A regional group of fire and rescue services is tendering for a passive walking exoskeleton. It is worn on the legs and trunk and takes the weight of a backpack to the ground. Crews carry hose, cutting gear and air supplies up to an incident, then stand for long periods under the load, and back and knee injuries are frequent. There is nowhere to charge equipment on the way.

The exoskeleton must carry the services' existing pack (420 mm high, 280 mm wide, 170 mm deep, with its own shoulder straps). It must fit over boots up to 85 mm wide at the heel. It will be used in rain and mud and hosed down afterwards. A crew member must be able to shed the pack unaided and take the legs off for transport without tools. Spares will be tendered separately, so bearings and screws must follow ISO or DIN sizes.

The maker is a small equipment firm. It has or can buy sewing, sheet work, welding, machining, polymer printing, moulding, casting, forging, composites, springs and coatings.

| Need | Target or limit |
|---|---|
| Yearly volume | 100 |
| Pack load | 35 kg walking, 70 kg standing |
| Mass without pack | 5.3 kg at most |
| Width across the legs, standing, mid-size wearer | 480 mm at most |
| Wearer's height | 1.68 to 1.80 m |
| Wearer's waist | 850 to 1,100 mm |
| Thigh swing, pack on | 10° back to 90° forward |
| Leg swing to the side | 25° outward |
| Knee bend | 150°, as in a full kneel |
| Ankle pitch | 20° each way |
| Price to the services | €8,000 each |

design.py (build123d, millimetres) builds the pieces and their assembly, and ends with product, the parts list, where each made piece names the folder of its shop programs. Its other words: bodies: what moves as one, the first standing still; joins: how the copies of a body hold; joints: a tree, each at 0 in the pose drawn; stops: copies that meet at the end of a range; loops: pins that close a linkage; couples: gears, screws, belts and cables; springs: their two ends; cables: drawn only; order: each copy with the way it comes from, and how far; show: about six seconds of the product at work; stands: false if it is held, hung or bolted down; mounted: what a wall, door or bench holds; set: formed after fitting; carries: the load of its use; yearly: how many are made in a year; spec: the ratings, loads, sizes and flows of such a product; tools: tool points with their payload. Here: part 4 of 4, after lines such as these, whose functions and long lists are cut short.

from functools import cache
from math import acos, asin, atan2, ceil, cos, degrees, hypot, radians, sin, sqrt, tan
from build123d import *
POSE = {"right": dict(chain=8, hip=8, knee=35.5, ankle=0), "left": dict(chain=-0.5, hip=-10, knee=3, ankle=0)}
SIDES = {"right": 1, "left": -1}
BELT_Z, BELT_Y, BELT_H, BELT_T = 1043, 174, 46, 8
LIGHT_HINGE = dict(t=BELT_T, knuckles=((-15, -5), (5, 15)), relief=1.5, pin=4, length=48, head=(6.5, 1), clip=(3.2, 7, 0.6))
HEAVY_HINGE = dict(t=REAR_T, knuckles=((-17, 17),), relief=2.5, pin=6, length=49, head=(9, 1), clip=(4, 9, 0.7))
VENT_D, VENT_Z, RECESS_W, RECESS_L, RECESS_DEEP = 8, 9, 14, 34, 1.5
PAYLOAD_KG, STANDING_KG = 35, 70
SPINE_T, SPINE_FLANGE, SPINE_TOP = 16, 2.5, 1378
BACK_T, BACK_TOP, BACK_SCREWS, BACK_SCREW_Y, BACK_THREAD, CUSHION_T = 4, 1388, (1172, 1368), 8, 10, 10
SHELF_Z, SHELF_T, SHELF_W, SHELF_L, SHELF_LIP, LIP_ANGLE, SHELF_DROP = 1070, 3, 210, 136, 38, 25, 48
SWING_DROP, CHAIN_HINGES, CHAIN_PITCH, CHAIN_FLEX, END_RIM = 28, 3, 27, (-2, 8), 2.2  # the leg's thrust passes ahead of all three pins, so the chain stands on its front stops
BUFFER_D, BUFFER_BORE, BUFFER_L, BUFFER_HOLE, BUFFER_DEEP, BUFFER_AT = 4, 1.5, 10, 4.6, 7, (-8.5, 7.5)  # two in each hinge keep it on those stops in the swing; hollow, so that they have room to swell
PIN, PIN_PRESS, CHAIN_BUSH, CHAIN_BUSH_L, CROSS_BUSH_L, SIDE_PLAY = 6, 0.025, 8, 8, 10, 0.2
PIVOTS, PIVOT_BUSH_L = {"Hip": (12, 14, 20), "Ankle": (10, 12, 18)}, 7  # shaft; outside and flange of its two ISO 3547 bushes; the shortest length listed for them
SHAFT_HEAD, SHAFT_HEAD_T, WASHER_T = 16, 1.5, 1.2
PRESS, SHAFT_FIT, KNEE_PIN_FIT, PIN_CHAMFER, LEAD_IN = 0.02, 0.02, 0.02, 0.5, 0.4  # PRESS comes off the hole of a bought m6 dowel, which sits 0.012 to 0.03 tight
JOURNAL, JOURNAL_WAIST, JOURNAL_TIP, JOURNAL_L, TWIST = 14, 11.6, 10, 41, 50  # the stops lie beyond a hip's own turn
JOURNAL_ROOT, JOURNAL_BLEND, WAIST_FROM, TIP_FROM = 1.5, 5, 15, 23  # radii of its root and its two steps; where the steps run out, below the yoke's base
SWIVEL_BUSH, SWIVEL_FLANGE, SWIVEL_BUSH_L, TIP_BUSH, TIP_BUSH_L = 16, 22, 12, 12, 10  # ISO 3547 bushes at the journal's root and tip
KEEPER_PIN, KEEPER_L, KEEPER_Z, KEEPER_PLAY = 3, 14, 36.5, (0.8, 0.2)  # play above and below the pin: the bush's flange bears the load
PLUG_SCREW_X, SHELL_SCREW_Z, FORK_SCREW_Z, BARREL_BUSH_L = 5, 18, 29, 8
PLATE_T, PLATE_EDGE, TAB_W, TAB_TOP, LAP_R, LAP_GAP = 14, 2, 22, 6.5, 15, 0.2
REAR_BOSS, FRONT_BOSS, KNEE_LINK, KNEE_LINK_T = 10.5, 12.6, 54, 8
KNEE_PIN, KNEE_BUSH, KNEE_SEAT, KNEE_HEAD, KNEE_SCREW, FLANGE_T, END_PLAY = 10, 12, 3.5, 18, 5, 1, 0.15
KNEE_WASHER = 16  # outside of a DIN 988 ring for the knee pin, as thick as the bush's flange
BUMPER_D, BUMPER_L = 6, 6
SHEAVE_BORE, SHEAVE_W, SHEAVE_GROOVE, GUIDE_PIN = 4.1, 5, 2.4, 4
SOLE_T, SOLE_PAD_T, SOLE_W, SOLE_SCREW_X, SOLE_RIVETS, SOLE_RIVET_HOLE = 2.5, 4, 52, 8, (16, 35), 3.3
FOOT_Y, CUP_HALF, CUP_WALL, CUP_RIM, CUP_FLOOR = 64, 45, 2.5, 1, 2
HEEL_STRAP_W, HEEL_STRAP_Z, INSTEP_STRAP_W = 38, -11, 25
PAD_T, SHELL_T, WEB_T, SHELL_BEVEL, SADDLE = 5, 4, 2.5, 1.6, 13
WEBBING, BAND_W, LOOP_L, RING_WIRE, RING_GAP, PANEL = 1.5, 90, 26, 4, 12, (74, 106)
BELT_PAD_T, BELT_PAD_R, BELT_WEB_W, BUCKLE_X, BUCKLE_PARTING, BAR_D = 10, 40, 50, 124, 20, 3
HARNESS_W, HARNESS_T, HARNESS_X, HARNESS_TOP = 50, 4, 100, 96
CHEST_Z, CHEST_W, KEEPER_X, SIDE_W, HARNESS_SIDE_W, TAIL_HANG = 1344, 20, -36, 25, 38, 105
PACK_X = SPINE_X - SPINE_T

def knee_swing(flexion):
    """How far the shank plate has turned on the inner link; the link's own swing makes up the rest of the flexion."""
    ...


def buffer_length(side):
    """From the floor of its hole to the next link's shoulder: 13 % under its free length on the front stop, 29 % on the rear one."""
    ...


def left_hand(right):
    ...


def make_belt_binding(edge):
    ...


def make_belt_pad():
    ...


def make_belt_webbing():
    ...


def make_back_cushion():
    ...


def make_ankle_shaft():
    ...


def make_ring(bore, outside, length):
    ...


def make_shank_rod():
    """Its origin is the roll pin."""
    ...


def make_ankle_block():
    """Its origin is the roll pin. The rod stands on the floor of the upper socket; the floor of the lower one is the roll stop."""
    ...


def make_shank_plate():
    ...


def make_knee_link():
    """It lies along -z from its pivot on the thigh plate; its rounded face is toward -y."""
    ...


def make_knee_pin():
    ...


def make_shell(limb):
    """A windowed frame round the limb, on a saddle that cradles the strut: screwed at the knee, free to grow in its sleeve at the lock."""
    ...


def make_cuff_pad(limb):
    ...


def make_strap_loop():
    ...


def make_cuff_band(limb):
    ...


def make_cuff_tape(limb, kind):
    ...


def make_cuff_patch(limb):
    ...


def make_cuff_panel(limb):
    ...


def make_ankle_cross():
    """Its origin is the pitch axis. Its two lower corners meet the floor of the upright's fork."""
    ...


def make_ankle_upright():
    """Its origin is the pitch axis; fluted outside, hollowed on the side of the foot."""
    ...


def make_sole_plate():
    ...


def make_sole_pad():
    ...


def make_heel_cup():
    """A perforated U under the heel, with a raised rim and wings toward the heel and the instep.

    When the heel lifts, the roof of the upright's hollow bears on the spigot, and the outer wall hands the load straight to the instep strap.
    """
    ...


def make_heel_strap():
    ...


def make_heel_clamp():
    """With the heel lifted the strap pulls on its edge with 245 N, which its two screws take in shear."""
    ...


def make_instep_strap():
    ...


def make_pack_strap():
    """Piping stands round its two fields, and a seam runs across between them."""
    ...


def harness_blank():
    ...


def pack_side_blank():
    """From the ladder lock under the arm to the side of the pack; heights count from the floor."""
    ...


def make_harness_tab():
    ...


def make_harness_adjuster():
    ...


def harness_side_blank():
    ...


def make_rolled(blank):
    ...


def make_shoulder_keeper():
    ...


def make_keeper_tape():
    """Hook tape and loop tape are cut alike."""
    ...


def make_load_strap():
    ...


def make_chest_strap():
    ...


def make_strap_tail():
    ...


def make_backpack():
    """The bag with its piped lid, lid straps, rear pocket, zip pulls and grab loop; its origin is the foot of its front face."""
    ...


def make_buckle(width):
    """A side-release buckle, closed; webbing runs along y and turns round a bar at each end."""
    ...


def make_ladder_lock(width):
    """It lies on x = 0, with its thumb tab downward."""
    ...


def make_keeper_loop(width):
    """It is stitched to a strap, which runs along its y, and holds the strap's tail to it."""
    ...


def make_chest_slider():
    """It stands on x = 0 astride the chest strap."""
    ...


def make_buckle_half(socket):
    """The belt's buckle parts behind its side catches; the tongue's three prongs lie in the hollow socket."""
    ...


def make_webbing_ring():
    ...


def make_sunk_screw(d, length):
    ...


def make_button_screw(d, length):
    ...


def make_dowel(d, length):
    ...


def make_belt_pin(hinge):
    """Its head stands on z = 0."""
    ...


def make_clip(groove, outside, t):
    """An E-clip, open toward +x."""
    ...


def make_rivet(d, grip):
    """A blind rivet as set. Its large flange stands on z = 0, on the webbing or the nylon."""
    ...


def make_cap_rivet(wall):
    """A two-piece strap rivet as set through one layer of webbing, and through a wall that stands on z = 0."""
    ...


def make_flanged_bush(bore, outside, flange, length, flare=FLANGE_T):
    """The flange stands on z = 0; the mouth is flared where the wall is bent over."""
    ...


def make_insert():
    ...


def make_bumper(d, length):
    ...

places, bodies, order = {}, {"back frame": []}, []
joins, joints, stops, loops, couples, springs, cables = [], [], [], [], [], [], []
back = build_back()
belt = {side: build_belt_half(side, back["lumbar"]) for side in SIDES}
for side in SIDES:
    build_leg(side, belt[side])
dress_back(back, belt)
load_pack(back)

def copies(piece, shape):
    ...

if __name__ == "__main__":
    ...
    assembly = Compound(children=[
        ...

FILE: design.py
        *copies("Knee shank plate left", left_hand(make_shank_plate())),  # Knee shank plate left
        *copies("Knee link", make_knee_link()),  # Knee link
        *copies("Knee pin", make_knee_pin()),  # Knee pin
        *copies("Thigh shell right", make_shell("thigh")),  # Thigh shell right
        *copies("Thigh shell left", left_hand(make_shell("thigh"))),  # Thigh shell left
        *copies("Calf shell right", make_shell("calf")),  # Calf shell right
        *copies("Calf shell left", left_hand(make_shell("calf"))),  # Calf shell left
        *copies("Thigh pad right", make_cuff_pad("thigh")),  # Thigh pad right
        *copies("Thigh pad left", left_hand(make_cuff_pad("thigh"))),  # Thigh pad left
        *copies("Calf pad right", make_cuff_pad("calf")),  # Calf pad right
        *copies("Calf pad left", left_hand(make_cuff_pad("calf"))),  # Calf pad left
        *copies("Thigh band", make_cuff_band("thigh")),  # Thigh band
        *copies("Calf band", make_cuff_band("calf")),  # Calf band
        *copies("Thigh panel", make_cuff_panel("thigh")),  # Thigh panel
        *copies("Calf panel", make_cuff_panel("calf")),  # Calf panel
        *copies("Thigh loop tape", make_cuff_tape("thigh", "loop")),  # Thigh loop tape
        *copies("Thigh hook tape", make_cuff_tape("thigh", "hook")),  # Thigh hook tape
        *copies("Calf loop tape", make_cuff_tape("calf", "loop")),  # Calf loop tape
        *copies("Calf hook tape", make_cuff_tape("calf", "hook")),  # Calf hook tape
        *copies("Thigh patch", make_cuff_patch("thigh")),  # Thigh patch
        *copies("Calf patch", make_cuff_patch("calf")),  # Calf patch
        *copies("Strap loop", make_strap_loop()),  # Strap loop
        *copies("Shank rod", make_shank_rod()),  # Shank rod
        *copies("Ankle block", make_ankle_block()),  # Ankle block
        *copies("Ankle cross", make_ankle_cross()),  # Ankle cross

        *copies("Ankle upright", make_ankle_upright()),  # Ankle upright
        *copies("Ankle shaft", make_ankle_shaft()),  # Ankle shaft
        *copies("Sole plate", make_sole_plate()),  # Sole plate
        *copies("Sole pad", make_sole_pad()),  # Sole pad
        *copies("Heel cup right", make_heel_cup()),  # Heel cup right
        *copies("Heel cup left", left_hand(make_heel_cup())),  # Heel cup left
        *copies("Heel strap right", make_heel_strap()),  # Heel strap right
        *copies("Heel strap left", left_hand(make_heel_strap())),  # Heel strap left
        *copies("Heel clamp plate", make_heel_clamp()),  # Heel clamp plate
        *copies("Instep strap", make_instep_strap()),  # Instep strap
        *copies("Belt pad", make_belt_pad()),  # Belt pad
        *copies("Belt pad upper binding", make_belt_binding("upper")),  # Belt pad upper binding
        *copies("Belt pad lower binding", make_belt_binding("lower")),  # Belt pad lower binding
        *copies("Belt webbing", make_belt_webbing()),  # Belt webbing
        *copies("Back cushion", make_back_cushion()),  # Back cushion
        *copies("Harness strap right", make_rolled(harness_blank)),  # Harness strap right
        *copies("Harness strap left", left_hand(make_rolled(harness_blank))),  # Harness strap left
        *copies("Harness side strap right", make_rolled(harness_side_blank)),  # Harness side strap right
        *copies("Harness side strap left", left_hand(make_rolled(harness_side_blank))),  # Harness side strap left
        *copies("Pack strap right", make_pack_strap()),  # Pack strap right
        *copies("Pack strap left", left_hand(make_pack_strap())),  # Pack strap left
        *copies("Pack side strap right", make_rolled(pack_side_blank)),  # Pack side strap right
        *copies("Pack side strap left", left_hand(make_rolled(pack_side_blank))),  # Pack side strap left
        *copies("Harness tab", make_harness_tab()),  # Harness tab
        *copies("Harness adjuster", make_harness_adjuster()),  # Harness adjuster
        *copies("Load strap", make_load_strap()),  # Load strap
        *copies("Shoulder keeper", make_shoulder_keeper()),  # Shoulder keeper
        *copies("Keeper loop tape", make_keeper_tape()),  # Keeper loop tape
        *copies("Keeper hook tape", make_keeper_tape()),  # Keeper hook tape
        *copies("Chest strap", make_chest_strap()),  # Chest strap
        *copies("Strap tail", make_strap_tail()),  # Strap tail
        *copies("Backpack", make_backpack()),  # Backpack
        *copies("Belt buckle socket", make_buckle_half(True)),  # Belt buckle socket
        *copies("Belt buckle tongue", make_buckle_half(False)),  # Belt buckle tongue
        *copies("Belt keeper", make_keeper_loop(BELT_WEB_W)),  # Belt keeper
        *copies("Instep buckle", make_buckle(INSTEP_STRAP_W)),  # Instep buckle
        *copies("Chest buckle", make_buckle(CHEST_W)),  # Chest buckle
        *copies("Chest slider", make_chest_slider()),  # Chest slider
        *copies("Ladder lock", make_ladder_lock(SIDE_W)),  # Ladder lock
        *copies("Harness buckle", make_buckle(SIDE_W)),  # Harness buckle
        *copies("Load buckle", make_buckle(SIDE_W)),  # Load buckle
        *copies("Webbing ring", make_webbing_ring()),  # Webbing ring
        *copies("Hip bush", make_flanged_bush(*PIVOTS["Hip"], PIVOT_BUSH_L)),  # Hip bush
        *copies("Ankle bush", make_flanged_bush(*PIVOTS["Ankle"], PIVOT_BUSH_L)),  # Ankle bush
        *copies("Chain bush", make_ring(PIN + SHAFT_FIT, CHAIN_BUSH, CHAIN_BUSH_L)),  # Chain bush
        *copies("Cross bush", make_ring(PIN + SHAFT_FIT, CHAIN_BUSH, CROSS_BUSH_L)),  # Cross bush
        *copies("Lock bush", make_ring(PIN + SHAFT_FIT, CHAIN_BUSH, CROSS_BUSH_L)),  # Lock bush
        *copies("Barrel bush", make_ring(PIN + SHAFT_FIT, CHAIN_BUSH, BARREL_BUSH_L)),  # Barrel bush
        *copies("Swivel bush", make_flanged_bush(JOURNAL, SWIVEL_BUSH, SWIVEL_FLANGE, SWIVEL_BUSH_L, JOURNAL_ROOT)),  # Swivel bush
        *copies("Swivel tip bush", make_ring(JOURNAL_TIP + SHAFT_FIT, TIP_BUSH, TIP_BUSH_L)),  # Swivel tip bush
        *copies("Knee bush", make_flanged_bush(KNEE_PIN, KNEE_BUSH, KNEE_HEAD, KNEE_LINK_T + FLANGE_T)),  # Knee bush
        *copies("Knee thrust washer", make_ring(KNEE_PIN + 0.1, KNEE_WASHER, FLANGE_T)),  # Knee thrust washer
        *copies("Knee bumper", make_bumper(BUMPER_D, BUMPER_L)),  # Knee bumper
        *copies("Chain buffer right", make_ring(BUFFER_BORE, BUFFER_D, buffer_length("right"))),  # Chain buffer right
        *copies("Chain buffer left", make_ring(BUFFER_BORE, BUFFER_D, buffer_length("left"))),  # Chain buffer left
        *copies("Threaded insert", make_insert()),  # Threaded insert
        *copies("Shaft washer", make_ring(5.3, 15, WASHER_T)),  # Shaft washer
        *copies("Belt pin", make_belt_pin(LIGHT_HINGE)),  # Belt pin
        *copies("Belt pin clip", make_clip(*LIGHT_HINGE["clip"])),  # Belt pin clip
        *copies("Belt rear pin", make_belt_pin(HEAVY_HINGE)),  # Belt rear pin
        *copies("Belt rear pin clip", make_clip(*HEAVY_HINGE["clip"])),  # Belt rear pin clip
        *copies("Swivel keeper pin", make_dowel(KEEPER_PIN, KEEPER_L)),  # Swivel keeper pin
        *copies("Cord guide pin", make_dowel(GUIDE_PIN, PLATE_T)),  # Cord guide pin
        *copies("Cord pin", make_dowel(KEEPER_PIN, KEEPER_L)),  # Cord pin
        *copies("Spine screw, thread lock", make_sunk_screw(5, 35)),  # Spine screw, thread lock
        *copies("Shelf screw, thread lock", make_button_screw(4, 12)),  # Shelf screw, thread lock
        *copies("Back plate screw, thread lock", make_button_screw(4, 12)),  # Back plate screw, thread lock
        *copies("Hip block screw, thread lock", make_sunk_screw(5, 16)),  # Hip block screw, thread lock
        *copies("Shaft screw, thread lock", make_button_screw(5, 10)),  # Shaft screw, thread lock
        *copies("Shell screw, thread lock", make_button_screw(4, 12)),  # Shell screw, thread lock
        *copies("Fork screw, thread lock", make_button_screw(4, 12)),  # Fork screw, thread lock
        *copies("Lock pin screw, thread lock", make_sunk_screw(4, 10)),  # Lock pin screw, thread lock
        *copies("Limit plate screw, thread lock", make_sunk_screw(3, 8)),  # Limit plate screw, thread lock
        *copies("Rod stop screw, thread lock", make_sunk_screw(3, 16)),  # Rod stop screw, thread lock
        *copies("Knee rear screw, thread lock", make_sunk_screw(KNEE_SCREW, 16)),  # Knee rear screw, thread lock
        *copies("Knee front screw, thread lock", make_sunk_screw(KNEE_SCREW, 25)),  # Knee front screw, thread lock
        *copies("Sole screw, thread lock", make_button_screw(5, 10)),  # Sole screw, thread lock
        *copies("Heel clamp screw, thread lock", make_button_screw(4, 12)),  # Heel clamp screw, thread lock
        *copies("Sole rivet", make_rivet(3.2, CUP_FLOOR + SOLE_T)),  # Sole rivet
        *copies("Belt rivet", make_rivet(4, WEBBING + BELT_T - RECESS_DEEP)),  # Belt rivet
        *copies("Harness rivet", make_rivet(4, HARNESS_T + BACK_T)),  # Harness rivet
        *copies("Side strap rivet", make_rivet(4, WEBBING + BACK_T)),  # Side strap rivet
        *copies("Load strap rivet", make_rivet(4, WEBBING + SPINE_FLANGE)),  # Load strap rivet
        *copies("Strap rivet", make_cap_rivet(CUP_WALL)),  # Strap rivet
        *copies("Loop rivet", make_cap_rivet(SHELL_T + 2 * WEBBING + 0.1)),  # Loop rivet
    ])

AL7075, AL6061, AL5052, STAINLESS, ACETAL = "aluminium 7075-T6", "aluminium 6061-T6", "aluminium 5052-H32", "stainless steel 303", "acetal (POM)"
SOLE_STEEL, SOLE_RUBBER, YOKE_STEEL, PIN_STEEL = "stainless spring steel 301", "rubber EPDM", "wear steel 450 HB", "stainless steel 420"
ANODISED, NYLON, CLOTH, PADDING, PACK_CLOTH = "#3e3f41 anodised aluminium", "#3f4042 plastic", "#37383a fabric", "#525355 fabric", "#4b4f57 fabric"


def made(folder, material, finish):
    return {"folder": folder, "material": material, "finish": finish}


def bought(name, material, finish, grams):
    return {"bought": name, "material": material, "finish": finish, "grams": grams}


def of_pack(material, finish, grams):
    """The pack is the load that the exoskeleton carries."""
    return {**bought("backpack 18 l, coated nylon, with straps", material, finish, grams), "prop": True}


def standard(name):
    return {"bought": name, "material": "stainless steel 304", "finish": "blackened steel"}


def hardened(name, grams):
    return bought(f"{name}, m6, hardened stainless", PIN_STEEL, "blackened steel", grams)


def rivet(size, material, grams):
    return {**bought(f"blind rivet {size}, large flange", material, "black paint", grams), "set": True}


def bush(size, grams):
    return bought(f"wrapped plain bearing bush ISO 3547 {size}, bronze-backed, PTFE-lined", "phosphor bronze", "#5a5652 bronze", grams)


def stride(**sides):
    """Joint values for (chain, hip, knee, ankle) of each leg, counted from upright standing."""
    move = {}
    for side, (chain, hip, flexion, ankle) in sides.items():
        pose = POSE[side]
        move |= {f"{side} hip chain {k + 1}": chain - pose["chain"] for k in range(CHAIN_HINGES)}
        move |= {f"{side} hip flexion": hip - pose["hip"], f"{side} knee": round(knee_swing(flexion) - knee_swing(pose["knee"]), 2), f"{side} ankle pitch": ankle - pose["ankle"]}
    return move


product = {
    "name": "Passive load-bearing lower limb walking exoskeleton",
    "yearly": 100,
    "pieces": {
        "Lumbar plate": made("lumbar_plate", AL7075, ANODISED),
        "Belt link": made("belt_link", AL7075, ANODISED),
        "Belt rear link": made("belt_rear_link", AL7075, ANODISED),
        "Belt step link": made("belt_step_link", AL7075, ANODISED),
        "Belt end link": made("belt_end_link", AL7075, ANODISED),
        "Hip mount": made("hip_mount", AL7075, ANODISED),
        "Spine": made("spine", AL7075, ANODISED),
        "Back plate": made("back_plate", AL7075, ANODISED),
        "Shelf": made("shelf", AL5052, ANODISED),
        "Shelf brace": made("shelf_brace", AL6061, ANODISED),
        "Hip block": made("hip_block", AL7075, ANODISED),
        "Hip swing link right": made("hip_swing_link_right", AL7075, ANODISED),
        "Hip swing link left": made("hip_swing_link_left", AL7075, ANODISED),
        "Hip segment right": made("hip_segment_right", AL7075, ANODISED),
        "Hip segment left": made("hip_segment_left", AL7075, ANODISED),
        "Hip housing": made("hip_housing", AL7075, ANODISED),
        "Hip yoke": made("hip_yoke", YOKE_STEEL, "#3e3f41 nickel"),
        "Hip shaft": made("hip_shaft", STAINLESS, "blackened steel"),
        "Chain pin": made("chain_pin", PIN_STEEL, "blackened steel"),
        "Cross pin": made("cross_pin", PIN_STEEL, "blackened steel"),
        "Lock pin": made("lock_pin", PIN_STEEL, "blackened steel"),
        "Upper barrel pin": made("upper_barrel_pin", PIN_STEEL, "blackened steel"),
        "Lower barrel pin": made("lower_barrel_pin", PIN_STEEL, "blackened steel"),
        "Thigh rod": made("thigh_rod", YOKE_STEEL, "#3e3f41 nickel"),
        "Swivel collar": made("swivel_collar", "PA12", NYLON),
        "Thigh strut": made("thigh_strut", AL6061, ANODISED),
        "Shank strut": made("shank_strut", AL6061, ANODISED),
        "Guide liner": made("guide_liner", "PA12", NYLON),
        "Lock housing right-hand": made("lock_housing_right", "PA12", NYLON),
        "Lock housing left-hand": made("lock_housing_left", "PA12", NYLON),
        "Lock button": made("lock_button", "PA12", NYLON),
        "Limit plate": made("limit_plate", AL5052, ANODISED),
        "Lock pad": made("lock_pad", "foam", PADDING),
        "Lock spring": made("lock_spring", "stainless steel 304", "stainless steel"),
        "Plunger": made("plunger", "PA12", NYLON),
        "Cord roller": made("cord_roller", ACETAL, NYLON),
        "Cord sheave": made("cord_sheave", ACETAL, NYLON),
        "Knee spring right": made("knee_spring_right", "spring steel", "zinc steel"),
        "Knee spring left": made("knee_spring_left", "spring steel", "zinc steel"),
        "Barrel fork": made("barrel_fork", AL7075, ANODISED),
        "Knee thigh plate right": made("knee_thigh_plate_right", AL7075, ANODISED),
        "Knee thigh plate left": made("knee_thigh_plate_left", AL7075, ANODISED),
        "Knee shank plate right": made("knee_shank_plate_right", AL7075, ANODISED),
        "Knee shank plate left": made("knee_shank_plate_left", AL7075, ANODISED),
        "Knee link": made("knee_link", AL7075, ANODISED),
        "Knee pin": made("knee_pin", STAINLESS, "blackened steel"),
        "Thigh shell right": made("thigh_shell_right", "PA12", NYLON),
        "Thigh shell left": made("thigh_shell_left", "PA12", NYLON),
        "Calf shell right": made("calf_shell_right", "PA12", NYLON),
        "Calf shell left": made("calf_shell_left", "PA12", NYLON),
        "Thigh pad right": made("thigh_pad_right", "foam", PADDING),
        "Thigh pad left": made("thigh_pad_left", "foam", PADDING),
        "Calf pad right": made("calf_pad_right", "foam", PADDING),
        "Calf pad left": made("calf_pad_left", "foam", PADDING),
        "Thigh band": made("thigh_band", "fabric", CLOTH),
        "Calf band": made("calf_band", "fabric", CLOTH),
        "Thigh panel": made("thigh_panel", "fabric", PADDING),
        "Calf panel": made("calf_panel", "fabric", PADDING),
        "Thigh loop tape": made("thigh_loop_tape", "fabric", CLOTH),
        "Thigh hook tape": made("thigh_hook_tape", "fabric", CLOTH),
        "Calf loop tape": made("calf_loop_tape", "fabric", CLOTH),
        "Calf hook tape": made("calf_hook_tape", "fabric", CLOTH),
        "Thigh patch": made("thigh_patch", "fabric", CLOTH),
        "Calf patch": made("calf_patch", "fabric", CLOTH),
        "Strap loop": made("strap_loop", "fabric", CLOTH),
        "Shank rod": made("shank_rod", AL7075, ANODISED),
        "Ankle block": made("ankle_block", AL7075, ANODISED),
        "Ankle cross": made("ankle_cross", AL7075, ANODISED),
        "Ankle upright": made("ankle_upright", AL7075, ANODISED),
        "Ankle shaft": made("ankle_shaft", STAINLESS, "blackened steel"),
        "Sole plate": made("sole_plate", SOLE_STEEL, "blackened steel"),
        "Sole pad": made("sole_pad", SOLE_RUBBER, "black rubber"),
        "Heel cup right": made("heel_cup_right", "PA12", NYLON),
        "Heel cup left": made("heel_cup_left", "PA12", NYLON),
        "Heel strap right": made("heel_strap_right", "fabric", CLOTH),
        "Heel strap left": made("heel_strap_left", "fabric", CLOTH),
        "Heel clamp plate": made("heel_clamp_plate", AL5052, ANODISED),
        "Instep strap": made("instep_strap", "fabric", CLOTH),
        "Belt pad": made("belt_pad", "foam", PADDING),
        "Belt pad upper binding": made("belt_pad_upper_binding", "fabric", CLOTH),
        "Belt pad lower binding": made("belt_pad_lower_binding", "fabric", CLOTH),
        "Belt webbing": made("belt_webbing", "fabric", CLOTH),
        "Back cushion": made("back_cushion", "foam", CLOTH),
        "Harness strap right": made("harness_strap_right", "fabric", CLOTH),
        "Harness strap left": made("harness_strap_left", "fabric", CLOTH),
        "Harness side strap right": made("harness_side_strap_right", "fabric", CLOTH),
        "Harness side strap left": made("harness_side_strap_left", "fabric", CLOTH),
        "Harness tab": made("harness_tab", "fabric", CLOTH),
        "Harness adjuster": made("harness_adjuster", "fabric", CLOTH),
        "Load strap": made("load_strap", "fabric", CLOTH),
        "Shoulder keeper": made("shoulder_keeper", "fabric", CLOTH),
        "Keeper loop tape": made("keeper_tape", "fabric", CLOTH),
        "Keeper hook tape": made("keeper_tape", "fabric", CLOTH),
        "Backpack": of_pack("fabric", PACK_CLOTH, 480),
        "Pack strap right": of_pack("fabric", PACK_CLOTH, 55),
        "Pack strap left": of_pack("fabric", PACK_CLOTH, 55),
        "Pack side strap right": of_pack("fabric", CLOTH, 10),
        "Pack side strap left": of_pack("fabric", CLOTH, 10),
        "Chest strap": of_pack("fabric", CLOTH, 4),
        "Strap tail": of_pack("fabric", CLOTH, 4),
        "Chest buckle": of_pack(ACETAL, NYLON, 6),
        "Chest slider": of_pack(ACETAL, NYLON, 2),
        "Ladder lock": of_pack(ACETAL, NYLON, 5),
        "Belt buckle socket": bought("side-release buckle 50 mm", ACETAL, NYLON, 22),
        "Belt buckle tongue": bought("side-release buckle 50 mm", ACETAL, NYLON, 16),
        "Belt keeper": bought("elastic keeper loop for 50 mm webbing", "fabric", CLOTH, 1),
        "Instep buckle": bought("side-release buckle 25 mm", ACETAL, NYLON, 6),
        "Harness buckle": bought("side-release buckle 25 mm", ACETAL, NYLON, 6),
        "Load buckle": bought("side-release buckle 25 mm", ACETAL, NYLON, 6),
        "Webbing ring": bought("rectangular webbing ring 90 mm", AL6061, ANODISED, 8),
        "Hip bush": bush("12 x 14 x 7, flanged", 3.5),
        "Ankle bush": bush("10 x 12 x 7, flanged", 3.0),
        "Chain bush": bush("6 x 8 x 8", 1.4),
        "Cross bush": bush("6 x 8 x 10", 1.7),
        "Lock bush": bush("6 x 8 x 10", 1.7),
        "Barrel bush": bush("6 x 8 x 8", 1.4),
        "Swivel bush": bush("14 x 16 x 12, flanged", 5.7),
        "Swivel tip bush": bush("10 x 12 x 10", 2.7),
        "Knee bush": bush("10 x 12 x 9, flanged", 3.5),
        "Knee thrust washer": bought("shim ring DIN 988 10 x 16 x 1, stainless", "stainless steel 304", "stainless steel", 1),
        "Knee bumper": bought("polyurethane bumper 6 x 6, 90 Shore A", "TPU", "black rubber", 0.2),
        **{f"Chain buffer {side}": bought(f"hollow polyurethane spring {BUFFER_D} x {BUFFER_BORE} x {BUFFER_L}, 95 Shore A", "TPU", "black rubber", 0.13) for side in SIDES},
        "Threaded insert": {"bought": "INSERT M3x3"},
        "Shaft washer": bought("washer ISO 7093 M5", "stainless steel 304", "blackened steel", 1.4),
        "Belt pin": bought("hinge pin with head and clip groove 4 x 48, g6, hardened stainless", PIN_STEEL, "blackened steel", 4.9),
        "Belt pin clip": standard("DIN6799 3.2"),
        "Belt rear pin": bought("hinge pin with head and clip groove 6 x 49, g6, hardened stainless", PIN_STEEL, "blackened steel", 11.1),
        "Belt rear pin clip": standard("DIN6799 4"),
        "Swivel keeper pin": hardened("dowel pin ISO 8734 3x14", 0.8),
        "Cord guide pin": hardened("dowel pin ISO 8734 4x14", 1.4),
        "Cord pin": hardened("dowel pin ISO 8734 3x14", 0.8),
        "Spine screw, thread lock": standard("ISO10642 M5x35"),
        "Shelf screw, thread lock": standard("ISO7380 M4x12"),
        "Back plate screw, thread lock": standard("ISO7380 M4x12"),
        "Hip block screw, thread lock": standard("ISO10642 M5x16"),
        "Shaft screw, thread lock": standard("ISO7380 M5x10"),
        "Shell screw, thread lock": standard("ISO7380 M4x12"),
        "Fork screw, thread lock": standard("ISO7380 M4x12"),
        "Lock pin screw, thread lock": standard("ISO10642 M4x10"),
        "Limit plate screw, thread lock": standard("ISO10642 M3x8"),
        "Rod stop screw, thread lock": standard("ISO10642 M3x16"),
        "Knee rear screw, thread lock": standard("ISO10642 M5x16"),
        "Knee front screw, thread lock": standard("ISO10642 M5x25"),
        "Sole screw, thread lock": standard("ISO7380 M5x10"),
        "Heel clamp screw, thread lock": standard("ISO7380 M4x12"),
        "Sole rivet": rivet("3.2x8", "stainless steel 304", 0.9),
        "Belt rivet": rivet("4x12", AL5052, 0.8),
        "Harness rivet": rivet("4x12", AL5052, 0.8),
        "Side strap rivet": rivet("4x10", AL5052, 0.7),
        "Load strap rivet": rivet("4x8", AL5052, 0.6),
        "Strap rivet": {**bought("two-piece cap rivet 4x6, cap 9", "brass C260", "black paint", 0.6), "set": True},
        "Loop rivet": {**bought("two-piece cap rivet 4x10, cap 9", "brass C260", "black paint", 0.8), "set": True},
    },
    "bodies": bodies,
    "joins": joins,
    "joints": joints,
    "stops": stops,
    "loops": loops,
    "couples": couples,
    "springs": springs,
    # Unpowered: there is no supply, motor, sensor or board. The only cables are the two knee cords.
    "cables": cables,
    "order": order,
    "show": [
        {"move": stride(right=(8, -9, 2, 2), left=(7, -36, 35, -14)), "seconds": 0.7},
        {"move": stride(right=(8, -24, 2, 3), left=(8, -6, 68, 6)), "seconds": 0.7},
        {"move": stride(right=(8, -36, 2, 8), left=(8, 7, 22, 0)), "seconds": 0.7},
        {"move": stride(right=(5, -36, 35, -14), left=(8, -9, 2, 2)), "seconds": 0.7},
        {"move": stride(right=(8, 55, 105, 14), left=(8, -24, 2, 0)), "seconds": 1.2},
        {"move": {**stride(right=(8, -15, 12, 0)), "right hip abduction": 24, "right leg twist": 18, "right ankle roll": -12}, "seconds": 1.1},
        {"move": {**stride(right=(8, 8, 35.5, 0), left=(-0.5, -10, 3, 0)), "right hip abduction": 0, "right leg twist": 0, "right ankle roll": 0}, "seconds": 1},
    ],
    "carries": [{"on": [back["shelf"]], "newtons": round(PAYLOAD_KG * 9.81)}],
    "tools": [{"on": back["shelf"], "at": [round(PACK_X - SHELF_L / 2, 1), 0, SHELF_Z], "payload_kg": PAYLOAD_KG}],
    "stands": False,
    "mounted": ["Belt pad-1", "Back cushion-1"],
    "spec": {"grams": 5300, "use": "worn, outdoor", "loads": [{"on": back["shelf"], "newtons": round(STANDING_KG * 9.81)}]},
}
